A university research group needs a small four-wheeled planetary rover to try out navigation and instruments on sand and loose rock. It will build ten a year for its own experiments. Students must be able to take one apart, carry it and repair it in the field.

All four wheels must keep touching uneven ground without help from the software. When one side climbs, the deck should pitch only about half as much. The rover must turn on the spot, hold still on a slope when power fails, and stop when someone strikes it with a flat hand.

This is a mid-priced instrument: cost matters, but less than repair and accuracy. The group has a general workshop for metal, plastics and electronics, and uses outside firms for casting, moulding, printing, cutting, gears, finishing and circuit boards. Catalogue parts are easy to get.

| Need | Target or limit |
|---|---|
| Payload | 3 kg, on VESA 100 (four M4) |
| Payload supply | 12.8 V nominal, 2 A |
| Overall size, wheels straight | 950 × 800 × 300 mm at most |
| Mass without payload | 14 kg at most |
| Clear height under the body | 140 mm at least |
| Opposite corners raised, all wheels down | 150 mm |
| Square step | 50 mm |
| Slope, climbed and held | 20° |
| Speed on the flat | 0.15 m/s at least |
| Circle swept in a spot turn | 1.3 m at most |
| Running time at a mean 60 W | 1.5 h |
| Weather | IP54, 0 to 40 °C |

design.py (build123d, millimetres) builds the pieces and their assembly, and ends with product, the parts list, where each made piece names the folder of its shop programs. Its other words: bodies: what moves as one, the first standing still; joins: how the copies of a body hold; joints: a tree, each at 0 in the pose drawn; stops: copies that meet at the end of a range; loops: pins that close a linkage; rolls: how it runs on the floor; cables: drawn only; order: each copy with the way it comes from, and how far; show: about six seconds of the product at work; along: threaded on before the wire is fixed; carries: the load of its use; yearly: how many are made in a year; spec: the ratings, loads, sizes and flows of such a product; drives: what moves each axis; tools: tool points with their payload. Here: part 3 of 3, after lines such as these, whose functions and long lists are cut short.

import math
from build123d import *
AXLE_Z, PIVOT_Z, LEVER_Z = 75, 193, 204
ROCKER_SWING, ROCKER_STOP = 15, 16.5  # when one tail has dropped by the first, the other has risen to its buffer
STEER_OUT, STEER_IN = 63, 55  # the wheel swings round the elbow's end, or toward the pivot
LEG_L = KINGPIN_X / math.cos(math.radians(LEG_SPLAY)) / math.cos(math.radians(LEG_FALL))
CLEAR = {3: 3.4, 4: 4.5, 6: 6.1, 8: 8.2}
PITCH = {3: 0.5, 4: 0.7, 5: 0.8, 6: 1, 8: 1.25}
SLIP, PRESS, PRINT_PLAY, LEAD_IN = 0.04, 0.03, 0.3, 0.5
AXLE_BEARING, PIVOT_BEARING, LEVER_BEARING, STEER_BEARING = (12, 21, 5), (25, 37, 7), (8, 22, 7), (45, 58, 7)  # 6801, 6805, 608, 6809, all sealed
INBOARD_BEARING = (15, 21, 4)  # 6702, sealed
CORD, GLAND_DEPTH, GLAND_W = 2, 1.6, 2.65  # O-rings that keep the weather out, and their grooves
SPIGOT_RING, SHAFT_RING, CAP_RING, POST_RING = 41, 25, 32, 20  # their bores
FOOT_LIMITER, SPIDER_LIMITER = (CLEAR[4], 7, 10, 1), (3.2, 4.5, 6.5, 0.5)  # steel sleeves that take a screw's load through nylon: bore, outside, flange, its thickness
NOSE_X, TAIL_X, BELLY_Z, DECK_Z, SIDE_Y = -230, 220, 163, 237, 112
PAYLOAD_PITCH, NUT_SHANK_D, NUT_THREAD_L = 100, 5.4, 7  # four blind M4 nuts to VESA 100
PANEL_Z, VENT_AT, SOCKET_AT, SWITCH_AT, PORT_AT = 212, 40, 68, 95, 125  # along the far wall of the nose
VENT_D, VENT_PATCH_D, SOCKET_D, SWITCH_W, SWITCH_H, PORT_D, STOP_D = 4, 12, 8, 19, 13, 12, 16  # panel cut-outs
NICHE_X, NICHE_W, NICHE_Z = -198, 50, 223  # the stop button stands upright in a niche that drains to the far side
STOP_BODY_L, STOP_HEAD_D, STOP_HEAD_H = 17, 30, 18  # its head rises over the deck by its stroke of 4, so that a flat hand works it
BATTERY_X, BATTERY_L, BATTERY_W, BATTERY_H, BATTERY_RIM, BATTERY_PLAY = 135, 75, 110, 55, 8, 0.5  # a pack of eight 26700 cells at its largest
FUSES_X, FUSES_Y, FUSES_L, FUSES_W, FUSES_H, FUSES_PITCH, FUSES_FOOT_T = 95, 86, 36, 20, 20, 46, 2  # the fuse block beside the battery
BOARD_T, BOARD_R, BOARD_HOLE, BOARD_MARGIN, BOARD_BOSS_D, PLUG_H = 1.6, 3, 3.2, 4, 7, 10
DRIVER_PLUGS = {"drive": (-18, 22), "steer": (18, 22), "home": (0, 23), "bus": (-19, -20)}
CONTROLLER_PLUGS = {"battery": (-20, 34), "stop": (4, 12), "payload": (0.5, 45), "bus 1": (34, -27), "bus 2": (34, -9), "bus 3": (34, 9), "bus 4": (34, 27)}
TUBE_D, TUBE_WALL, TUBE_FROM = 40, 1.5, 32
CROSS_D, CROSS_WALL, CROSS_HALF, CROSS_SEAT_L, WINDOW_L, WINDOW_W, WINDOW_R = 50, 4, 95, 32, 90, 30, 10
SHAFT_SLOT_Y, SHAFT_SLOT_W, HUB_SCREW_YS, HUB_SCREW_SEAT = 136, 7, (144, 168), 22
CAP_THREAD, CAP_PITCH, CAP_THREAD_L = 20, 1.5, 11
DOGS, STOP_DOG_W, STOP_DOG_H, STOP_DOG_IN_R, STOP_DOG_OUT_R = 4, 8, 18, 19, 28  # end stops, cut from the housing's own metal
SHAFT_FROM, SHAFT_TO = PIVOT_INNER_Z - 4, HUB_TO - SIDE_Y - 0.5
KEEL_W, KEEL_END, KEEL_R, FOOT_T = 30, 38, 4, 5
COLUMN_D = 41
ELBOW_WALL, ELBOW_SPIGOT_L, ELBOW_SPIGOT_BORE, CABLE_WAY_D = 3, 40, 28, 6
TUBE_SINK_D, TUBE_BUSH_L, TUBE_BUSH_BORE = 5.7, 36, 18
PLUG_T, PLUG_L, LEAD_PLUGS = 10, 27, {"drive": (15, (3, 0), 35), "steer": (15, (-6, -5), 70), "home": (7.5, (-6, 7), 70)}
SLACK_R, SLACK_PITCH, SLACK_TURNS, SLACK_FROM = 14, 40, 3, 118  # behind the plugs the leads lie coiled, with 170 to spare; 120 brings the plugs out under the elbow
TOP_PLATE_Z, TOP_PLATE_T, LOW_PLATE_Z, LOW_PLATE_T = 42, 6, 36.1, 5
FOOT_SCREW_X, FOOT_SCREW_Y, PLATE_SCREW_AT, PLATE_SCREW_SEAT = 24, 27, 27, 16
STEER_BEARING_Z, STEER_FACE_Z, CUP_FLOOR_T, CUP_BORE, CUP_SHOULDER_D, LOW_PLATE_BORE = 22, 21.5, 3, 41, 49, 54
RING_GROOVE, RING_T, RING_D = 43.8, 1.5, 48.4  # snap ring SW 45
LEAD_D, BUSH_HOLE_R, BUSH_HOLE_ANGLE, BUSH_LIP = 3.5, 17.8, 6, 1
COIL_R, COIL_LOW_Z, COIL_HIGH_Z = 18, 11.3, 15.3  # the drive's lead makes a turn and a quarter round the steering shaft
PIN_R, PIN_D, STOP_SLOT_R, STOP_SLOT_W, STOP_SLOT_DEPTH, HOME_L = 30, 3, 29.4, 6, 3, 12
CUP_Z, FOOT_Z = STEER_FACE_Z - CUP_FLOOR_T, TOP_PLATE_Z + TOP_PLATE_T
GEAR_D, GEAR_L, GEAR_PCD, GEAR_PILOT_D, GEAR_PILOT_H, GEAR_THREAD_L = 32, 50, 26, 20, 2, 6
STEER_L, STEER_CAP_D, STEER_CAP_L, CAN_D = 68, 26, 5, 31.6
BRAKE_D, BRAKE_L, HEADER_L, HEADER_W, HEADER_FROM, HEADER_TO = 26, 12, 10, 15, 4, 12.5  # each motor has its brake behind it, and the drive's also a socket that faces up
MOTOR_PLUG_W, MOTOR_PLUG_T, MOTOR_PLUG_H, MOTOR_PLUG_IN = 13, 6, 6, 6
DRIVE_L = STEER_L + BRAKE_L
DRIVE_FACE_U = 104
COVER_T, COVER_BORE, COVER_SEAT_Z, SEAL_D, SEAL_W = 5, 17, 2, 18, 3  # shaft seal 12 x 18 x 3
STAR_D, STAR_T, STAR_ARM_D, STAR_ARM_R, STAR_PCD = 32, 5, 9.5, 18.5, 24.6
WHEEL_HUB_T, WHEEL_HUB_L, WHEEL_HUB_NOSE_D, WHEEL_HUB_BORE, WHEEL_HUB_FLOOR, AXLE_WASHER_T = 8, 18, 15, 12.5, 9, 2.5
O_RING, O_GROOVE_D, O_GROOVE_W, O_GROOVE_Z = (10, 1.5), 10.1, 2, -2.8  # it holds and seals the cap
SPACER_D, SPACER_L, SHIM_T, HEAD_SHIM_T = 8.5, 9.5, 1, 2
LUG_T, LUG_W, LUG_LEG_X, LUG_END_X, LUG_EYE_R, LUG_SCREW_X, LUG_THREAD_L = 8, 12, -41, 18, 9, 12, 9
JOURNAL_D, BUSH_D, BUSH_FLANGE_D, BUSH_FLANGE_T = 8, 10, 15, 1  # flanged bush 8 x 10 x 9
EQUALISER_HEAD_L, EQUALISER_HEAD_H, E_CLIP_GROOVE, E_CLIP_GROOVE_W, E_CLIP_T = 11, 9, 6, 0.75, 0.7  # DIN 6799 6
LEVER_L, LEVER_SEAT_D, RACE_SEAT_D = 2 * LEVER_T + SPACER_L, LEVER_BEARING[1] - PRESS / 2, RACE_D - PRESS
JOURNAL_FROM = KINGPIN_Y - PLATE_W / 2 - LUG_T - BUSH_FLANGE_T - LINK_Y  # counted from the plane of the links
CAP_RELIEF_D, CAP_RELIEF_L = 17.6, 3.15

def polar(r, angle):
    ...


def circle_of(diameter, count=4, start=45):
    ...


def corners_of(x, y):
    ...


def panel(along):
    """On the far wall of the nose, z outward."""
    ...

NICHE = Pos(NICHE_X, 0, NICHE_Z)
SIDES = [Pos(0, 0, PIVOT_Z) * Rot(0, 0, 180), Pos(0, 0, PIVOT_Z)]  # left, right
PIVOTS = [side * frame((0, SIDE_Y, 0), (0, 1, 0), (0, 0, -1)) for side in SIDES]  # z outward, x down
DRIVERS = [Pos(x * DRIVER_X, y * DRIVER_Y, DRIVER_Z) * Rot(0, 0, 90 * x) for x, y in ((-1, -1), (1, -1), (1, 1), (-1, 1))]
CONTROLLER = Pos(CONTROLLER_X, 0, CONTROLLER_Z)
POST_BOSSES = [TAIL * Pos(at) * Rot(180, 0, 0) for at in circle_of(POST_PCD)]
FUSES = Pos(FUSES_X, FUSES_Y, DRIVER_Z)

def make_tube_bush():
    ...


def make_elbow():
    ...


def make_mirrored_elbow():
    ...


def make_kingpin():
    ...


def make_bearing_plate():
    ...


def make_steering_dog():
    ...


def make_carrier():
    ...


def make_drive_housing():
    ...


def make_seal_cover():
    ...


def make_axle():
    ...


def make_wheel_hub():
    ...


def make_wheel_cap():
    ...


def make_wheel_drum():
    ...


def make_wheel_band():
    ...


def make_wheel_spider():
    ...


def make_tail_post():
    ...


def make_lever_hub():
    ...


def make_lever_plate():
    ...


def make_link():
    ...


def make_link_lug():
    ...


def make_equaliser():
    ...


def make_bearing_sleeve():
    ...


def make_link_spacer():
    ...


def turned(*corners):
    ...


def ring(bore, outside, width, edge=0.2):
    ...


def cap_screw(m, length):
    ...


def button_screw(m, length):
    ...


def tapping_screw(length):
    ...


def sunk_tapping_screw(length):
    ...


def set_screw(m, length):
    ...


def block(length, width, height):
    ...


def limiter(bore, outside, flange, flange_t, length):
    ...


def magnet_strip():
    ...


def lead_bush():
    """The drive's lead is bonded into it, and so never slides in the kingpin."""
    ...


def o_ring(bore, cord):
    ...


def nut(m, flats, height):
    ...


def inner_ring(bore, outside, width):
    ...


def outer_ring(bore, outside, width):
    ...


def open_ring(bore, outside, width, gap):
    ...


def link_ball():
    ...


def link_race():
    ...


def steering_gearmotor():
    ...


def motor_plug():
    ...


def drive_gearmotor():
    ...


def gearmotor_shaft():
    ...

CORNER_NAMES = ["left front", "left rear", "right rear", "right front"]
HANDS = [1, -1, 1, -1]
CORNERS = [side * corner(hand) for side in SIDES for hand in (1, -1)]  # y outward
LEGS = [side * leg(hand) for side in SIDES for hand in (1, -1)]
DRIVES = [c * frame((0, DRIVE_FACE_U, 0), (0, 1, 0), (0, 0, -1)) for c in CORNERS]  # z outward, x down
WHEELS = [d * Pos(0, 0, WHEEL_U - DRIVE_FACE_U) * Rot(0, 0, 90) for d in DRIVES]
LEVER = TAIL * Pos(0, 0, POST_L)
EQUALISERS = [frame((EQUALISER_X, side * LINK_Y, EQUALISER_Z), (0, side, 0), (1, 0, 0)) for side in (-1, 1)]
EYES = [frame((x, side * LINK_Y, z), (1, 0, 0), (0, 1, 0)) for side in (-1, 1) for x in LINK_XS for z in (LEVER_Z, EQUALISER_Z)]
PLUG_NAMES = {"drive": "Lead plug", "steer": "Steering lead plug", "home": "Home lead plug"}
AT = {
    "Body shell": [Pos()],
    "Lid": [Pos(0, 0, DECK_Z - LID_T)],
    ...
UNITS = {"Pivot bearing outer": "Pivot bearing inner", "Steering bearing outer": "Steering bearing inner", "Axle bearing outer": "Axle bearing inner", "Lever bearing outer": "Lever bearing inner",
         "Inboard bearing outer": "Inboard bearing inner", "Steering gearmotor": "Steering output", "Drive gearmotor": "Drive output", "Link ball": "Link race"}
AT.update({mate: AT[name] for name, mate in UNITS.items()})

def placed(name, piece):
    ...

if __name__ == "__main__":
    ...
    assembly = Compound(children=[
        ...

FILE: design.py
        *placed("Tube bush", make_tube_bush()),  # Tube bush
        *placed("Lead plug", block(PLUG_T, LEAD_PLUGS["drive"][0], PLUG_L)),  # Lead plug
        *placed("Steering lead plug", block(PLUG_T, LEAD_PLUGS["steer"][0], PLUG_L)),  # Steering lead plug
        *placed("Home lead plug", block(PLUG_T, LEAD_PLUGS["home"][0], PLUG_L)),  # Home lead plug
        *placed("Socket screw", tapping_screw(13)),  # Socket screw
        *placed("Elbow screw", sunk_tapping_screw(9.5)),  # Elbow screw
        *placed("Elbow", make_elbow()),  # Elbow
        *placed("Mirrored elbow", make_mirrored_elbow()),  # Mirrored elbow
        *placed("Foot limiter", limiter(*FOOT_LIMITER, FOOT_T)),  # Foot limiter
        *placed("Foot screw with thread lock", cap_screw(4, 12)),  # Foot screw with thread lock
        *placed("Kingpin", make_kingpin()),  # Kingpin
        *placed("Lead bush", lead_bush()),  # Lead bush
        *placed("Steering gearmotor", steering_gearmotor()),  # Steering gearmotor
        *placed("Steering output", gearmotor_shaft()),  # Steering output
        *placed("Steering motor screw", button_screw(3, 8)),  # Steering motor screw
        *placed("Home switch", turned((0, 0), (4, 0, 0.3), (4, HOME_L), (0, HOME_L))),  # Home switch
        *placed("Home switch nut", nut(4, 7, 2)),  # Home switch nut
        *placed("Steering bearing outer", outer_ring(*STEER_BEARING)),  # Steering bearing outer
        *placed("Steering bearing inner", inner_ring(*STEER_BEARING)),  # Steering bearing inner
        *placed("Snap ring", open_ring(RING_GROOVE, RING_D, RING_T, 3)),  # Snap ring
        *placed("Bearing plate", make_bearing_plate()),  # Bearing plate
        *placed("Stop pin", open_ring(1.8, PIN_D + 2 * PRESS, 8, 0.3)),  # Stop pin
        *placed("Home magnet", magnet_strip()),  # Home magnet
        *placed("Plate screw", cap_screw(3, 25)),  # Plate screw
        *placed("Steering dog", make_steering_dog()),  # Steering dog
        *placed("Dog set screw", set_screw(4, 4)),  # Dog set screw
        *placed("Carrier", make_carrier()),  # Carrier
        *placed("Drive housing", make_drive_housing()),  # Drive housing
        *placed("Housing screw", cap_screw(3, 10)),  # Housing screw
        *placed("Drive gearmotor", drive_gearmotor()),  # Drive gearmotor
        *placed("Motor plug", motor_plug()),  # Motor plug
        *placed("Drive output", gearmotor_shaft()),  # Drive output
        *placed("Axle", make_axle()),  # Axle
        *placed("Inboard bearing outer", outer_ring(*INBOARD_BEARING)),  # Inboard bearing outer
        *placed("Inboard bearing inner", inner_ring(*INBOARD_BEARING)),  # Inboard bearing inner
        *placed("Axle bearing outer", outer_ring(*AXLE_BEARING)),  # Axle bearing outer
        *placed("Axle bearing inner", inner_ring(*AXLE_BEARING)),  # Axle bearing inner
        *placed("Seal cover", make_seal_cover()),  # Seal cover
        *placed("Axle seal", ring(AXLE_BEARING[0], SEAL_D, SEAL_W)),  # Axle seal
        *placed("Cover screw", cap_screw(3, 35)),  # Cover screw
        *placed("Wheel hub", make_wheel_hub()),  # Wheel hub
        *placed("Axle washer", ring(4.3, 12, AXLE_WASHER_T, 0.1)),  # Axle washer
        *placed("Axle screw", button_screw(4, 12)),  # Axle screw
        *placed("Wheel cap", make_wheel_cap()),  # Wheel cap
        *placed("Cap O-ring", o_ring(*O_RING)),  # Cap O-ring
        *placed("Wheel spider", make_wheel_spider()),  # Wheel spider
        *placed("Spider limiter", limiter(*SPIDER_LIMITER, STAR_T)),  # Spider limiter
        *placed("Spider screw", button_screw(3, 12)),  # Spider screw
        *placed("Wheel drum", make_wheel_drum()),  # Wheel drum
        *placed("Wheel band", make_wheel_band()),  # Wheel band
        *placed("Rim screw", tapping_screw(19)),  # Rim screw
        *placed("Tail post", make_tail_post()),  # Tail post
        *placed("Post O-ring", o_ring(POST_RING, CORD)),  # Post O-ring
        *placed("Post screw", button_screw(3, 10)),  # Post screw
        *placed("Lever bolt", cap_screw(8, 45)),  # Lever bolt
        *placed("Bearing sleeve", make_bearing_sleeve()),  # Bearing sleeve
        *placed("Lever bearing outer", outer_ring(*LEVER_BEARING)),  # Lever bearing outer
        *placed("Lever bearing inner", inner_ring(*LEVER_BEARING)),  # Lever bearing inner
        *placed("Lever hub", make_lever_hub()),  # Lever hub
        *placed("Lever plate", make_lever_plate()),  # Lever plate
        *placed("Lever screw", button_screw(3, 25)),  # Lever screw
        *placed("Lever nut", nut(3, 5.5, 2.4)),  # Lever nut
        *placed("Link spacer", make_link_spacer()),  # Link spacer
        *placed("Upper shim", ring(CLEAR[6], SPACER_D, SHIM_T, 0.1)),  # Upper shim
        *placed("Upper link bolt", button_screw(6, 65)),  # Upper link bolt
        *placed("Upper link nut", nut(6, 10, 5.2)),  # Upper link nut
        *placed("Link", make_link()),  # Link
        *placed("Link ball", link_ball()),  # Link ball
        *placed("Link race", link_race()),  # Link race
        *placed("Equaliser", make_equaliser()),  # Equaliser
        *placed("Head shim", ring(CLEAR[6], SPACER_D, HEAD_SHIM_T, 0.1)),  # Head shim
        *placed("Lower shim", ring(CLEAR[6], SPACER_D, SHIM_T, 0.1)),  # Lower shim
        *placed("Lower link bolt", button_screw(6, 35)),  # Lower link bolt
        *placed("Lower link nut", nut(6, 10, 5.2)),  # Lower link nut
        *placed("Equaliser clip", open_ring(E_CLIP_GROOVE, 12, E_CLIP_T, 5)),  # Equaliser clip
        *placed("Lug bush", turned((BUSH_D, -LUG_T, 0.3), (BUSH_D, 0), (BUSH_FLANGE_D, 0), (BUSH_FLANGE_D, BUSH_FLANGE_T), (JOURNAL_D + 0.02, BUSH_FLANGE_T, 0.3), (JOURNAL_D + 0.02, -LUG_T))),  # Lug bush
        *placed("Link lug", make_link_lug()),  # Link lug
        *placed("Lug screw", cap_screw(3, 16)),  # Lug screw
    ])


# ---- The product

def copies(names, k=0, of=1):
    """The copies of these pieces that belong to the k-th of several like units."""
    shares = [(name, len(AT[name]) // of) for first in names.split(", ") for name in (first, UNITS.get(first)) if name]
    return [f"{name}-{k * n + i + 1}" for name, n in shares for i in range(n)]


def one(name, k=0):
    return f"{name}-{k + 1}"


def elbow_of(k):
    return one("Elbow" if HANDS[k] > 0 else "Mirrored elbow", k // 2)


def spot(place, *at):
    return [round(v, 4) for v in (place * Pos(*at)).position]


def way(place, *to):
    return [round(v, 6) for v in (Rot(*place.orientation) * Pos(Vector(to or (0, 0, 1)).normalized())).position]


def fit(name, travel, k=0, of=1, sign=1):
    """Steps that bring each copy in along its own z; the two parts of a bought unit go together."""
    n = len(AT[name]) // of
    return [{"put": [one(part, i) for part in (name, UNITS.get(name)) if part], "from": way(AT[name][i], 0, 0, sign), "travel": travel} for i in range(k * n, k * n + n)]


def bring(name, place, travel, *to):
    return [{"put": [name], "from": way(place, *to), "travel": travel}]


def under_deck(name, travel):
    """In through the lid's opening, forward into the nose, and out to its wall."""
    return [{"put": [one(name)], "path": [[travel * v for v in way(AT[name][0])], [100, 0, 0], [0, 0, 50]]}]


def group(name, first, *steps):
    return [{"group": name, "steps": [{"put": [first]}, *[step for some in steps for step in some]]}]


def corner_steps(k):
    name, c, d = CORNER_NAMES[k], CORNERS[k], DRIVES[k]
    add_ = lambda piece, travel, sign=1: fit(piece, travel, k, 4, sign)
    axle = group(f"{name} axle", one("Axle", k), add_("Inboard bearing outer", 10), add_("Axle bearing outer", 35))
    cover = group(f"{name} cover", one("Seal cover", k), add_("Axle seal", 10))
    drive = group(f"{name} drive", one("Drive housing", k), add_("Drive gearmotor", 70, -1), axle, bring(f"@{name} axle", d, 35),
                  cover, bring(f"@{name} cover", d, 25), add_("Cover screw", 45))
    plate = group(f"{name} plate", one("Bearing plate", k), add_("Stop pin", 10), add_("Home magnet", 10))
    kingpin = group(f"{name} kingpin", one("Kingpin", k), add_("Lead bush", 10, -1), add_("Steering gearmotor", 55, -1), add_("Steering motor screw", 25), add_("Home switch", 15), add_("Home switch nut", 10),
                    plate, bring(f"@{name} plate", c, 50, 0, 0, -1), add_("Steering bearing outer", 45), add_("Snap ring", 25), add_("Steering dog", 20, -1), add_("Dog set screw", 10))
    return group(f"{name} corner", one("Carrier", k), drive, bring(f"@{name} drive", d, 60), add_("Housing screw", 80), add_("Motor plug", 50), kingpin, bring(f"@{name} kingpin", c, 45), add_("Plate screw", 45))


def plug_steps(k):
    """The plugs are joined under the elbow's foot, and pushed up through the motor's bay into the leg."""
    move = lambda *by: [round(v, 3) for v in (Rot(*LEGS[k].orientation) * Pos(*by)).position]
    return [{"put": [one(PLUG_NAMES[name], k)], "path": [move(-x, 0, 0), move(0, 0, along + PLUG_L / 2), *[move(0, -y, 0)] * bool(y), [0, 0, -50]]}
            for name, (_, (x, y), along) in reversed(LEAD_PLUGS.items())]


def elbow_steps(k):
    name = f"{CORNER_NAMES[k]} elbow"
    sleeves = [{"put": [copy], "path": [[0, 0, FOOT_T + 2], [25 * v for v in way(CORNERS[k], 0, y, 0)]]} for copy, (_, y) in zip(copies("Foot limiter", k, 4), corners_of(FOOT_SCREW_X, FOOT_SCREW_Y))]
    return [*group(name, elbow_of(k), sleeves), *bring(f"@{name}", LEGS[k], 50), *fit("Elbow screw", 20, k, 4), *plug_steps(k)]


def rocker_steps(s):
    legs, rear = [], s + 1
    for k in (2 * s, 2 * s + 1):
        tube = group(f"{CORNER_NAMES[k]} tube", one("Rocker tube", k), fit("Tube bush", 40, k, 4, -1))
        legs += [*tube, *bring(f"@{CORNER_NAMES[k]} tube", LEGS[k], 50), *fit("Socket screw", 20, k, 4), *elbow_steps(k),
                 *corner_steps(k), *bring(f"@{CORNER_NAMES[k]} corner", CORNERS[k], 60, 0, 0, -1), *fit("Foot screw with thread lock", 60, k, 4)]
    return group(f"rocker {s + 1}", one("Rocker hub", s), legs, bring(one("Link lug", s), CORNERS[rear], 15, 0, -1, 0), fit("Lug screw", 25, s, 2), fit("Lug bush", 15, s, 2))


def pivot_steps(s):
    cartridge = group(f"pivot {s + 1}", one("Pivot housing", s), fit("Spigot O-ring", 45, s, 2, -1), fit("Pivot bearing outer", 30, s, 2), fit("Rocker buffer", 25, s, 2),
                      fit("Pivot shaft", 80, s, 2), fit("Pivot circlip", 10, s, 2), fit("Shaft O-ring", 70, s, 2))
    return [*cartridge, *bring(f"@pivot {s + 1}", PIVOTS[s], 65), *fit("Pivot screw", 30, s, 2), *fit("Cross tube screw with thread lock", 30, s, 2)]


def link_steps(s):
    front, rear = 2 * s, 2 * s + 1
    eyes = [step for k in (front, rear) for step in group(f"link {k + 1}", one("Link", k), fit("Link ball", 15, k, 4))]
    spacer = lambda i: bring(one("Link spacer", 3 * s + i), LEVER, 45)
    return [*eyes, *spacer(1), *bring(f"@link {front + 1}", LEVER, 38), *spacer(2), *bring(f"@link {rear + 1}", LEVER, 20), *fit("Upper shim", 10, s, 2), *fit("Upper link nut", 10, s, 2),
            *fit("Equaliser", 45, s, 2, -1), *bring(one("Equaliser clip", s), EQUALISERS[s], 15, -1, 0, 0),
            *[step for name in copies("Head shim", s, 2) for step in bring(name, Pos(), 20, 0, 0, -1)], *fit("Lower shim", 10, s, 2),
            *fit("Lower link bolt", 40, s, 2), *fit("Lower link nut", 12, s, 2)]


def wheel_steps(k):
    add_ = lambda piece, travel: fit(piece, travel, k, 4)
    name = f"{CORNER_NAMES[k]} wheel"
    spider = group(f"{name} spider", one("Wheel spider", k), add_("Spider limiter", 25))
    return [*group(name, one("Wheel hub", k), spider, bring(f"@{name} spider", WHEELS[k], 30), add_("Spider screw", 25), fit("Wheel drum", 20, k, 4, -1), add_("Wheel band", 35), add_("Rim screw", 55)),
            *bring(f"@{name}", WHEELS[k], 115), *add_("Axle washer", 30), *add_("Axle screw", 35),
            *group(f"{name} cap", one("Wheel cap", k), fit("Cap O-ring", 6, k, 4, -1)), *bring(f"@{name} cap", WHEELS[k], 25)]


# The leads from the drivers are drawn through the hollow shafts first, and fed down the legs as each rocker is offered up. A corner is plugged on as it is offered up.
ORDER = [
    {"put": ["Body shell-1"]}, *[{"put": [name], "path": [[-20, 0, 0], [0, 0, 60]] if place in POST_BOSSES else [[65 * v for v in way(place)]]} for name, place in zip(copies("Insert"), AT["Insert"])],
    *[{"put": [name], "path": [[-60, 0, 0], [0, 0, 70]]} for name in ("Post O-ring-1", "Tail post-1")], *fit("Post screw", 20),
    *under_deck("Vent membrane", 5), *fit("Charging socket", 20), *under_deck("Socket nut", 15), *fit("Main switch", 25), *fit("Payload socket", 20), *fit("Payload socket nut", 15),
    *fit("Stop button", 35), {"put": ["Stop button nut-1"], "path": [[0, 0, -STOP_BODY_L], [80, 0, 0], [0, 0, 50]]},
    *group("cross tube", "Cross tube-1", bring("Window grommet-1", Pos(), 20)), *bring("@cross tube", Pos(), 80), *pivot_steps(0), *pivot_steps(1),
    *[step for s in (0, 1) for step in (*rocker_steps(s), *bring(f"@rocker {s + 1}", PIVOTS[s], 80), *fit("Hub screw with thread lock", 30, s, 2), *fit("Hub cap O-ring", 10, s, 2), *fit("Hub cap", 20, s, 2))],
    *group("lever", "Lever hub-1", fit("Lever bearing outer", 15, 0, 2), fit("Bearing sleeve", 20, 0, 2), fit("Lever bearing outer", 15, 1, 2), fit("Lever plate", 15, 0, 2),
           fit("Link spacer", 15, 0, 6), fit("Link spacer", 15, 3, 6), fit("Lever plate", 15, 1, 2), fit("Lever screw", 30), fit("Lever nut", 10), fit("Upper link bolt", 70)),
    *bring("@lever", LEVER, 20), *fit("Bearing sleeve", 15, 1, 2), *fit("Lever bolt", 50), *link_steps(0), *link_steps(1),
    *[step for k in range(4) for step in wheel_steps(k)],
    {"put": ["Controller board-1"], "path": [[0, 0, 2], [45, 0, 0], [0, 0, 60]]}, *fit("Driver board", 75), *fit("Board screw", 75), *fit("Fuse block", 70), *fit("Fuse block screw", 75),
    *fit("Battery", 85), *group("strap", "Battery strap-1", fit("Battery pad", 65, sign=-1)), *bring("@strap", Pos(), 70), *fit("Strap screw", 75),
    *fit("Lid gasket", 10), *group("lid", "Lid-1", fit("Payload nut", 10, sign=-1)), *bring("@lid", Pos(), 20), *fit("Lid screw", 15),
]

SIDE_NAMES = ["left", "right"]
LINK_NAMES = [f"{side} {place} link" for side in SIDE_NAMES for place in ("front", "rear")]
BODIES = {"body": []}

for s, side in enumerate(SIDE_NAMES):
    BODIES[f"{side} rocker"] = [elbow_of(2 * s), elbow_of(2 * s + 1), *[c for c in copies(
        "Rocker hub, Hub screw with thread lock, Hub cap, Pivot shaft, Pivot circlip, Pivot bearing inner, Shaft O-ring, Hub cap O-ring, Rocker tube, Tube bush, Lead plug, Steering lead plug, Home lead plug, "
        "Socket screw, Elbow screw, Foot limiter, Foot screw with thread lock, Kingpin, Lead bush, Steering gearmotor, "
        "Steering motor screw, Home switch, Home switch nut, Steering bearing inner, Snap ring, Link lug, Lug screw, Lug bush", s, 2) if not c.startswith("Steering output")]]
    BODIES[f"{side} equaliser"] = [*copies("Equaliser, Equaliser clip, Head shim, Lower shim, Lower link bolt, Lower link nut", s, 2), one("Link ball", 4 * s + 1), one("Link ball", 4 * s + 3)]
for k, name in enumerate(CORNER_NAMES):
    BODIES[f"{name} carrier"] = [c for c in copies(
        "Carrier, Bearing plate, Stop pin, Home magnet, Plate screw, Steering bearing outer, Steering output, Steering dog, Dog set screw, Drive housing, Housing screw, Motor plug, "
        "Drive gearmotor, Inboard bearing outer, Axle bearing outer, Seal cover, Axle seal, Cover screw", k, 4) if not c.startswith(("Steering bearing inner", "Inboard bearing inner", "Axle bearing inner", "Drive output"))]
    BODIES[f"{name} wheel"] = copies("Wheel drum, Wheel band, Wheel spider, Rim screw, Spider limiter, Spider screw, Wheel hub, Wheel cap, Cap O-ring, Axle washer, Axle screw, Axle, Inboard bearing inner, Axle bearing inner, Drive output", k, 4)
    BODIES[LINK_NAMES[k]] = [one("Link", k), *copies("Link race", k, 4)]
BODIES["lever"] = [*[c for c in copies("Lever hub, Lever plate, Lever screw, Lever nut, Lever bearing outer, Link spacer, Upper shim, Upper link bolt, Upper link nut") if "inner" not in c],
                   *[one("Link ball", 2 * k) for k in range(4)]]


def pairs(name, host, how):
    """Each copy of a piece joined to the copy of the host that it sits in."""
    return [[one(name, i), one(host, i * len(AT[host]) // len(AT[name])), how] for i in range(len(AT[name]))]


# The payload nuts are clinched: the lid's metal is driven into the groove of their shanks.
# Each elbow's foot and hook are bedded on the kingpin in a non-setting flange sealant, which also goes on the home switch's thread
JOINS = [*pairs("Insert", "Body shell", "press"), *pairs("Main switch", "Body shell", "snap"), *pairs("Battery pad", "Battery strap", "glue"),
         *pairs("Window grommet", "Cross tube", "snap"), *pairs("Tube bush", "Rocker tube", "glue"), *pairs("Rocker tube", "Rocker hub", "glue"), *[[elbow_of(k), one("Rocker tube", k), "glue"] for k in range(4)],
         *pairs("Stop pin", "Bearing plate", "press"), *pairs("Home magnet", "Bearing plate", "glue"), *pairs("Axle seal", "Seal cover", "press"),
         *pairs("Cap O-ring", "Wheel hub", "press"), *pairs("Link race", "Link", "press"), *pairs("Lug bush", "Link lug", "press"), *pairs("Lever bearing outer", "Lever hub", "press"),
         *pairs("Payload nut", "Lid", "stake"), *pairs("Vent membrane", "Body shell", "glue"), *pairs("Rocker buffer", "Pivot housing", "glue"), *pairs("Lead bush", "Kingpin", "glue"),
         *pairs("Motor plug", "Drive gearmotor", "snap"), *pairs("Spider limiter", "Wheel spider", "press"), *[[name, elbow_of(k), "press"] for k in range(4) for name in copies("Foot limiter", k, 4)]]

JOINTS = [
    {"name": "left rocker", "type": "hinge", "on": "body", "moves": "left rocker", "at": spot(PIVOTS[0], 0, 0, 0), "axis": [0, 1, 0], "range": [-ROCKER_STOP, ROCKER_SWING], "holds_by": "load", "lifted": True},
    {"name": "right rocker", "type": "hinge", "on": "body", "moves": "right rocker", "at": spot(PIVOTS[1], 0, 0, 0), "axis": [0, 1, 0]},
    {"name": "differential", "type": "hinge", "on": "body", "moves": "lever", "at": spot(LEVER, 0, 0, LEVER_L / 2), "axis": [1, 0, 0]},
    *[{"name": name, "type": "ball", "on": "lever", "moves": name, "at": spot(EYES[2 * k], 0, 0, 0), "axis": [0, 1, 0]} for k, name in enumerate(LINK_NAMES)],
    *[{"name": f"{side} equaliser", "type": "hinge", "on": f"{side} rocker", "moves": f"{side} equaliser", "at": spot(EQUALISERS[s], 0, 0, JOURNAL_FROM), "axis": [0, 1, 0]} for s, side in enumerate(SIDE_NAMES)],
    *[{"name": f"{name} steering", "type": "hinge", "on": f"{SIDE_NAMES[k // 2]} rocker", "moves": f"{name} carrier", "at": spot(CORNERS[k], 0, 0, STEER_BEARING_Z + STEER_BEARING[2]), "axis": [0, 0, 1],
       "range": [-STEER_OUT, STEER_IN] if HANDS[k] > 0 else [-STEER_IN, STEER_OUT]} for k, name in enumerate(CORNER_NAMES)],
    *[{"name": f"{name} wheel", "type": "hinge", "on": f"{name} carrier", "moves": f"{name} wheel", "at": spot(WHEELS[k], 0, 0, 0), "axis": [0, -1, 0]} for k, name in enumerate(CORNER_NAMES)],
]


def cable(d, finish, *points):
    """points: (body, place, point, direction or None)."""
    return {"d": d, "finish": finish, "through": [[body, spot(place, *at), *([way(place, *to)] if to else [])] for body, place, at, to in points]}


def plug(board, at, sign):
    return "body", board, (*at, BOARD_T + PLUG_H), (0, 0, sign)


def arch(start, end, z):
    """Over a half circle from a point at height z to above a plug, and down into it."""
    (x0, y0), (x1, y1, _) = start, spot(end[1], *end[2])
    top = ((x0 + x1) / 2, (y0 + y1) / 2, z + math.dist((x0, y0), (x1, y1)) / 2)
    return [("body", Pos(), top, (x1 - x0, y1 - y0, 0)), ("body", Pos(), (x1, y1, z), (0, 0, -1)), end]


def leg_leads(k, name, lane, phase, d, finish, start):
    """A lead from the corner to its plug in the leg, and one on through its coil of slack, the hub and the hollow shaft, out of the cross tube to the corner's driver."""
    hand, side, rocker = HANDS[k], SIDES[k // 2], f"{SIDE_NAMES[k // 2]} rocker"
    x, z, end = hand * lane[0], lane[1], plug(DRIVERS[k], DRIVER_PLUGS[name], -1)
    _, across, plug_at = LEAD_PLUGS[name]
    in_leg = lambda at, *distances: [(rocker, LEGS[k], (*at, LEG_L - s), (0, 0, -1)) for s in distances]
    slack = [(rocker, LEGS[k], (*polar(SLACK_R, phase + 90 * i), LEG_L - SLACK_FROM - SLACK_PITCH * i / 4), (*polar(2 * math.pi * SLACK_R, phase + 90 * i + 90), -SLACK_PITCH * (1 if 0 < i < 4 * SLACK_TURNS else 2.5)))
             for i in range(4 * SLACK_TURNS + 1)]
    out = (x, min(abs(spot(end[1], *end[2])[1]), WINDOW_L / 2 - 9), CROSS_D / 2 - 7)
    return (cable(d, finish, *start, *in_leg(across, plug_at)),
            cable(d, finish, *in_leg(across, plug_at + PLUG_L), *slack, *in_leg((-2, hand * z), LEG_L - TUBE_FROM - TUBE_BUSH_L, LEG_L - TUBE_FROM + 10),
                  (rocker, side, (x, SHAFT_SLOT_Y - 7, z), (0, -1, 0)), (rocker, side, (x, SIDE_Y + SHAFT_FROM, z), (0, -1, 0)),
                  ("body", side, out, (0, 0, 1)), *arch(spot(side, *out)[:2], end, PIVOT_Z + out[2])))


def corner_cables(k):
    hand, c, rocker, carrier = HANDS[k], CORNERS[k], f"{SIDE_NAMES[k // 2]} rocker", f"{CORNER_NAMES[k]} carrier"
    local = lambda body, *points: [(body, c, (hand * x, y, z), to and (hand * to[0], *to[1:])) for x, y, z, to in points]
    way_r, top, socket_u = (GEAR_D + CUP_BORE) / 4, STEER_FACE_Z + STEER_L, DRIVE_FACE_U - DRIVE_L - HEADER_L / 2
    coil = lambda *angles: [(*polar(COIL_R, a), COIL_LOW_Z + (COIL_HIGH_Z - COIL_LOW_Z) * (a - 180) / 330, (*polar(1, a + 90), 0)) for a in angles]
    # The coil has a braid in place of a jacket. It breathes between radii of 16 and 21 as the corner steers: 14 times its thickest high-flex core, or more.
    drive = [*local(carrier, (0, socket_u, MOTOR_PLUG_H - HEADER_FROM - 2, (0, 0, 1)), (-11.5, 16, COIL_LOW_Z, (-1, -0.6, 0)), *coil(180, 250, 320)),
             *local(rocker, *coil(390, 450, 510), (*polar(BUSH_HOLE_R, 181), CUP_Z + 1, (0, -0.6, 0.8)), (*polar(way_r, 189), 29, (0, 0, 1)), (-way_r, 0, FOOT_Z + 16, (0, 0, 1)))]
    steer = local(rocker, (-STEER_CAP_D / 2, 0, top - 2.5, (-1, 0, 0)))
    beside_brake = [polar((BRAKE_D + COLUMN_D - 2 * ELBOW_WALL) / 4, a) for a in (65, 115)]
    home = local(rocker, (PIN_R, 0, TOP_PLATE_Z + HOME_L, (0, 0, 1)), (PIN_R, 0, top - 15, (0, 0, 1)), *[(x, hand * y, top - 1.5, (-y, hand * x, 0)) for x, y in beside_brake])
    return [*leg_leads(k, "drive", (3, -3.5), 0, LEAD_D, "black rubber", drive), *leg_leads(k, "steer", (4, 0.5), 240, LEAD_D, "black rubber", steer), *leg_leads(k, "home", (2.5, 4.5), 120, 2, "grey rubber", home)]


def in_body(*points):
    return [("body", Pos(), at, to) for at, to in points]


def bus_cable(k):
    """Motor power and the serial pair, from the controller to one driver."""
    start, end = plug(CONTROLLER, CONTROLLER_PLUGS[f"bus {(2, 1, 4, 3)[k]}"], 1), plug(DRIVERS[k], DRIVER_PLUGS["bus"], -1)
    (x0, y0, z0), (x1, y1, _) = spot(start[1], *start[2]), spot(end[1], *end[2])
    over = [*in_body(*[((x, math.copysign(72, y1), 224), (1, 0, 0)) for x in (-45, 35)]), end] if x1 > 0 else arch((x0, y0), end, z0)
    return cable(4.5, "black rubber", start, *over)


def battery_lead(dx):
    return *in_body(((FUSES_X + dx, BATTERY_W / 2, 212), (0, 1, 0))), ("body", FUSES, (dx, 0, FUSES_H), (0, 0, -1))


def fused_lead(dy):
    y = FUSES_Y + dy - 4
    return ("body", FUSES, (-14, dy, FUSES_H), (0, 0, 1)), *in_body(((50, y, 223), (-1, 0, 0)), ((0, y, 223), (-1, 0, 0)), ((-55, y, 223), (-1, -0.1, 0)))


def battery_plug(dx):
    return plug(CONTROLLER, (CONTROLLER_PLUGS["battery"][0] + dx, CONTROLLER_PLUGS["battery"][1]), -1)


# Rails:
#   battery   12.8 V, 8 Ah LiFePO4 with its own protection, 15 A: the 20 A fuse beside it, the main switch, then the 15 A fuse and the shunt on the controller
#   charging  14.6 V, 4 A from the capped socket, by a twin lead and the 5 A fuse beside the battery
#   standing  12.8 V, 1.1 A fuse, live whenever the main switch is on: a 3.3 V converter on each driver, so that a stop loses no Hall count and no steering angle
#   permit    12.8 V, 2 A fuse, through the stop button and the radio watchdog's transistor: the relay's coil, the precharge, the eight brakes (0.13 A each, released once the relay has closed) and the bridges' enable
#   motors    12.8 V behind the relay, held so that the battery gives 15 A in all; 11 ohm charge it first, and the relay closes only across less than 1 V; the controller reads the rail, and so sees a welded contact
#   payload   12.8 V, 2 A behind a 3 A fuse, and the RS-485 pair, at the capped M12 socket
#   logic     3.3 V, 2 A from a converter on each board: radio, inertial sensor and current monitor; on the drivers, Hall sensors and home switch
# The stop button, a lost radio link, the main switch and a flat battery all drop the permit rail: the relay opens, the bridges are shut off by a pin of their own, and springs set the brakes.
# Each corner has one driver board on its own bus cable (motor, standing and permit rails, RS-485). Its two bridges (8 A peak) measure the current in each winding. The first runs the drive motor
# (2.9 A, 3.7 A at the limit) by a lead of three phases, five Hall wires and two for the brake; the second the steering motor (2.7 A, 3.6 A at the limit) by a lead of the same ten wires.
# The home switch has a three-core lead to the same board. Each lead has a keyed plug at its board and one in the leg; the drive's has a third at the motor.
CABLES = [
    *[c for k in range(4) for c in (*corner_cables(k), bus_cable(k))],
    cable(3, "red rubber", *battery_lead(10)), cable(3, "black rubber", *battery_lead(15)),
    cable(3, "red rubber", *fused_lead(-4), *in_body(((-100, 38, 224), (-1, -0.3, 0))), ("body", panel(SWITCH_AT), (4, 0, -18), (0, 0, 1))),
    cable(3, "red rubber", ("body", panel(SWITCH_AT), (-4, 0, -18), (0, 0, -1)), battery_plug(2.5)),
    cable(3, "black rubber", *fused_lead(0), *in_body(((-100, 42, 227), (-1, -0.4, 0))), battery_plug(-2.5)),
    cable(3, "grey rubber", *fused_lead(4), *in_body(((-100, 47, 229), (-1, -0.4, 0)), ((-142, 33, 219), (-1, 0, -0.2))), ("body", panel(SOCKET_AT), (0, 0, -13), (0, 0, 1))),
    cable(3, "yellow rubber", ("body", NICHE, (7, 0, 2.5 - STOP_BODY_L), (1, 0, 0)), *in_body(((-143, 10, 211), (1, 0.15, 0))), plug(CONTROLLER, CONTROLLER_PLUGS["stop"], -1)),
    cable(3, "blue rubber", ("body", panel(PORT_AT), (0, 0, -14), (0, 0, -1)), *in_body(((-119, 49, 210), (-1, -0.3, 0))), plug(CONTROLLER, CONTROLLER_PLUGS["payload"], -1)),
]

NYLON, DARK_NYLON = ("PA12", "#c4c4c4 plastic"), ("PA12", "#5c5c5c plastic")
ALUMINIUM, SHEET, STAINLESS = ("aluminium 6061-T6", "aluminium"), ("aluminium 5052-H32", "aluminium"), ("stainless steel 303", "stainless steel")
AXLE_STEEL, DOG_STEEL = ("stainless steel 420", "stainless steel"), ("alloy steel 42CrMo4", "blackened steel")
ACETAL, FOAM, BOARD = ("acetal (POM)", "#c4c4c4 plastic"), ("foam", "black rubber"), ("FR4", "green plastic")
MADE = {NYLON: "Body shell, Rocker hub, Tube bush, Elbow, Mirrored elbow, Wheel spider", DARK_NYLON: "Wheel drum, Wheel band",
        ALUMINIUM: "Cross tube, Pivot housing, Rocker tube, Kingpin, Bearing plate, Carrier, Drive housing, Seal cover, Wheel hub, Tail post, Lever hub, Lever plate, Link, Link lug",
        SHEET: "Lid, Battery strap", STAINLESS: "Pivot shaft, Equaliser, Bearing sleeve, Link spacer", AXLE_STEEL: "Axle", DOG_STEEL: "Steering dog", ACETAL: "Hub cap, Wheel cap",
        FOAM: "Lid gasket, Battery pad", BOARD: "Controller board, Driver board"}
# Every machine screw and nut but the lid's goes in with thread lock. The link nuts are tightened to 4 N m and the lever bolt to 12: their thin spacers bear no more.
STANDARD = {"INSERT M3x6": "Insert", "ISO7380 M3x8": "Lid screw, Strap screw, Steering motor screw", "ISO7380 M3x10": "Pivot screw, Post screw", "ISO7380 M3x12": "Spider screw", "ISO7380 M3x25": "Lever screw",
            "ISO7380 M4x12": "Axle screw", "ISO7380 M6x65": "Upper link bolt", "ISO7380 M6x35": "Lower link bolt", "ISO4762 M3x10": "Housing screw", "ISO4762 M3x16": "Lug screw", "ISO4762 M3x25": "Plate screw",
            "ISO4762 M3x35": "Cover screw", "ISO4762 M4x8": "Cross tube screw with thread lock", "ISO4762 M4x12": "Foot screw with thread lock, Hub screw with thread lock", "ISO4762 M8x45": "Lever bolt",
            "TAPPING 2.9x9.5": "Board screw, Fuse block screw", "TAPPING 2.9x13": "Socket screw", "TAPPING 2.9x19": "Rim screw", "ISO4026 M4x4": "Dog set screw",
            "ORING 41x2": "Spigot O-ring", "ORING 25x2": "Shaft O-ring", "ORING 32x2": "Hub cap O-ring", "ORING 20x2": "Post O-ring",
            "ORING 10x1.5": "Cap O-ring", "ISO4032 M3": "Lever nut", "ISO4032 M6": "Upper link nut, Lower link nut", "ISO4035 M4": "Home switch nut", "DIN6799 6": "Equaliser clip"}


def thread(male, d, pitch, z0, z1, x=0, y=0):
    return {"male": male, "d": d, "pitch": pitch, "from": [x, y, z0], "to": [x, y, z1]}


def bought(name, material, finish, grams, **more):
    return {"bought": name, "material": material, "finish": finish, "grams": grams, **more}


# Both motors give 35 mN m lasting and 8700 rpm, and both gearheads pass 53%. The drive's 5.9 N m, 7.5 at its current limit, push the wheel with 79 and 100 N,
# which load the steering with 8.4 and 10.7 N m. The steering's 531:1 would give 9.8 N m; it is held to its gearhead's 9 and 12.
DRIVE_MOTOR = "flat brushless gear motor 12 V 40 W 318:1 with Hall encoder, keyed 8 mm shaft and spring-applied brake 0.02 N m"
STEER_MOTOR = "flat brushless gear motor 12 V 40 W 531:1 with Hall encoder, keyed 8 mm shaft and spring-applied brake 0.02 N m"
GEAR_THREADS = [thread(False, 3, PITCH[3], 0, -GEAR_THREAD_L, x, y) for x, y in circle_of(GEAR_PCD)]
PIECES = {
    **{name: {"folder": name.lower().replace(" ", "_"), "material": material, "finish": finish} for (material, finish), names in MADE.items() for name in names.split(", ")},
    **{name: {"bought": size} for size, names in STANDARD.items() for name in names.split(", ")},
    "Drive gearmotor": bought(DRIVE_MOTOR, "steel", "black paint", 340, threads=GEAR_THREADS), "Drive output": bought(DRIVE_MOTOR, "steel", "steel", 11),
    "Steering gearmotor": bought(STEER_MOTOR, "steel", "black paint", 335, threads=GEAR_THREADS), "Steering output": bought(STEER_MOTOR, "steel", "steel", 11),
    **{name: bought("sealed ball bearing 6702-2RS, 15x21x4", "steel", "steel", 2) for name in ("Inboard bearing outer", "Inboard bearing inner")},
    "Steering bearing outer": bought("sealed ball bearing 6809-2RS, 45x58x7", "steel", "steel", 24),
    "Steering bearing inner": bought("sealed ball bearing 6809-2RS, 45x58x7", "steel", "steel", 15),
    "Axle bearing outer": bought("sealed ball bearing 6801-2RS, 12x21x5", "steel", "steel", 4), "Axle bearing inner": bought("sealed ball bearing 6801-2RS, 12x21x5", "steel", "steel", 2),
    "Pivot bearing outer": bought("sealed ball bearing 6805-2RS, 25x37x7", "steel", "steel", 14), "Pivot bearing inner": bought("sealed ball bearing 6805-2RS, 25x37x7", "steel", "steel", 8),
    "Lever bearing outer": bought("sealed ball bearing 608-2RS, 8x22x7", "steel", "steel", 9), "Lever bearing inner": bought("sealed ball bearing 608-2RS, 8x22x7", "steel", "steel", 3),
    "Link ball": bought("spherical plain bearing GEG6, PTFE lined", "steel", "steel", 5), "Link race": bought("spherical plain bearing GEG6, PTFE lined", "steel", "steel", 3),
    "Snap ring": bought("snap ring SW 45", "spring steel", "blackened steel", 4, flexible=True), "Pivot circlip": bought("circlip DIN 471 25x1.2", "spring steel", "blackened steel", 2, flexible=True),
    "Axle seal": bought("shaft seal 12x18x3 NBR", "rubber NBR", "black rubber", 1), "Axle washer": bought("thick washer 4.3x12x2.5", "stainless steel", "stainless steel", 2),
    **{name: bought("shim washer 6.1x8.5x1", "stainless steel", "stainless steel", 0.3) for name in ("Upper shim", "Lower shim")},
    "Head shim": bought("shim washer 6.1x8.5x2", "stainless steel", "stainless steel", 0.5),
    "Stop pin": bought("spring pin ISO 8752 3x8", "spring steel", "blackened steel", 0.3),
    "Lug bush": bought("flanged polymer bush 8x10x9", "acetal (POM)", "black plastic", 1),
    "Rocker buffer": bought("polyurethane buffer pad 90 Shore A, 8x15x3", "TPU", "black rubber", 0.4),
    "Foot limiter": bought("knurled flanged compression limiter M4, 7x5", "stainless steel", "stainless steel", 1.4),
    "Spider limiter": bought("knurled flanged compression limiter M3, 4.5x5", "stainless steel", "stainless steel", 0.4),
    "Payload nut": bought("blind self-clinching nut M4", "stainless steel", "stainless steel", 2, threads=[thread(False, 4, PITCH[4], 1.4, -NUT_THREAD_L)]),
    "Home magnet": bought("flexible magnet strip 3x1.5, north on one face, cut to length", "rubber NBR", "black rubber", 0.6),
    "Lead bush": bought("oval strain-relief bush for a 3.5 mm lead", "rubber EPDM", "black rubber", 0.3),
    "Vent membrane": bought("self-adhesive vent membrane 12 on a polyester carrier, IP67", "PET", "white plastic", 0.1),
    "Elbow screw": bought("countersunk tapping screw ISO 7050 ST2.9x9.5", "stainless steel", "stainless steel", 0.4, threads=[thread(True, 2.9, -1.1, -1.3, -9.5)]),
    "Window grommet": bought("grommet strip for a 4 mm edge, cut to length", "rubber EPDM", "black rubber", 4),
    **{PLUG_NAMES[name]: bought(f"keyed latching in-line plug and socket, Nano-Fit, {poles} poles, 6 A", "PA6", "black plastic", grams) for name, poles, grams in (("drive", 10, 4), ("steer", 10, 4), ("home", 4, 2))},
    "Motor plug": bought("keyed latching plug, Nano-Fit, 10 poles, 6 A", "PA6", "black plastic", 2),
    "Fuse block": bought("fuse block with negative bus, blade fuses 20 A and 5 A", "PA6", "black plastic", 30),
    "Home switch": bought("Hall home switch sensor M4, 3.3 V", "stainless steel", "stainless steel", 1, threads=[thread(True, 4, PITCH[4], HOME_L, 0)]),
    "Battery": bought("LiFePO4 battery 12.8 V 8 Ah with BMS protection and thermistor", "PVC", "blue plastic", 850),
    "Main switch": bought("sealed rocker switch 20 A 14 V, IP65, snap-in with gasket", "PA6", "black plastic", 6),
    "Stop button": bought("latching emergency stop button 16 mm, 3 A, IP65 with gasket", "PA6", "red plastic", 22, threads=[thread(True, STOP_D, 1, 0, -12)]),
    "Stop button nut": bought("panel nut M16x1", "brass", "nickel", 4, threads=[thread(False, STOP_D, 1, 4, 0)]),
    "Charging socket": bought("DC charging socket 5.5x2.1, 5 A, IP67 with gasket and screw cap", "brass", "nickel", 7, threads=[thread(True, SOCKET_D, 1, 0, -8)]),
    "Socket nut": bought("panel nut M8x1", "brass", "nickel", 0.6, threads=[thread(False, SOCKET_D, 1, 2, 0)]),
    "Payload socket": bought("M12 panel socket, 4 poles, 4 A, IP67 with gasket and screw cap", "brass", "nickel", 16, threads=[thread(True, PORT_D, 1, 0, -8)]),
    "Payload socket nut": bought("panel nut M12x1", "brass", "nickel", 2, threads=[thread(False, PORT_D, 1, 3, 0)]),
}
PIECES["Hub cap"]["threads"] = [thread(True, CAP_THREAD, CAP_PITCH, -CAP_RELIEF_L, -CAP_THREAD_L)]
PIECES["Pivot shaft"]["threads"] = [thread(False, CAP_THREAD, CAP_PITCH, SHAFT_TO, SHAFT_TO - CAP_THREAD_L - 2)]

steered = lambda *angles: {f"{name} steering": angle for name, angle in zip(CORNER_NAMES, angles)}

product = {
    "name": "Four-wheeled rocker rover robot",
    "yearly": 10,
    "pieces": PIECES,
    "bodies": BODIES,
    "joins": JOINS,
    "joints": JOINTS,
    "loops": [{"between": [name, f"{SIDE_NAMES[k // 2]} equaliser"], "type": "ball", "at": spot(EYES[2 * k + 1], 0, 0, 0)} for k, name in enumerate(LINK_NAMES)],
    "stops": [{"joint": "left rocker", "at": -ROCKER_STOP, "between": ["Rocker hub-1", "Rocker buffer-1"]}, {"joint": "left rocker", "at": ROCKER_SWING, "between": ["Rocker hub-2", one("Rocker buffer", 2 * DOGS + 1)]}],
    "rolls": {"along": [-1, 0, 0], "wheels": [[f"{name} wheel", one("Wheel drum", k)] for k, name in enumerate(CORNER_NAMES)]},
    "drives": [*[{"joint": f"{name} wheel", "by": copies("Drive gearmotor", k, 4), "rated": 5.9, "peak": 7.5, "speed": 150, "brake": True} for k, name in enumerate(CORNER_NAMES)],
               *[{"joint": f"{name} steering", "by": copies("Steering gearmotor", k, 4), "rated": 9, "peak": 12, "speed": 84, "brake": True} for k, name in enumerate(CORNER_NAMES)]],
    "tools": [{"on": "Lid-1", "at": [0, 0, DECK_Z], "payload_kg": 3}],
    "carries": [{"on": ["Lid-1"], "newtons": 30}],
    "cables": CABLES,
    "order": ORDER,
    "show": [{"move": {"roll": 300}, "seconds": 1.5},
             {"move": {"left rocker": 12}, "seconds": 0.7}, {"move": {"left rocker": -12}, "seconds": 1}, {"move": {"left rocker": 0}, "seconds": 0.6},
             {"move": steered(*[-hand * STEER_OUT for hand in HANDS]), "seconds": 0.9}, {"move": steered(45, -45, -30, 30), "seconds": 1.2}, {"move": steered(0, 0, 0, 0), "seconds": 0.6},
             {"move": {"roll": 0}, "seconds": 1.2}],
    "spec": {"grams": 13000, "size": [820, 690, NICHE_Z + STOP_HEAD_H], "volts": 12.8, "watts": 60, "run_hours": 1.5, "ip": 54, "mates": [["Lid-1", "VESA 100"]]},
}
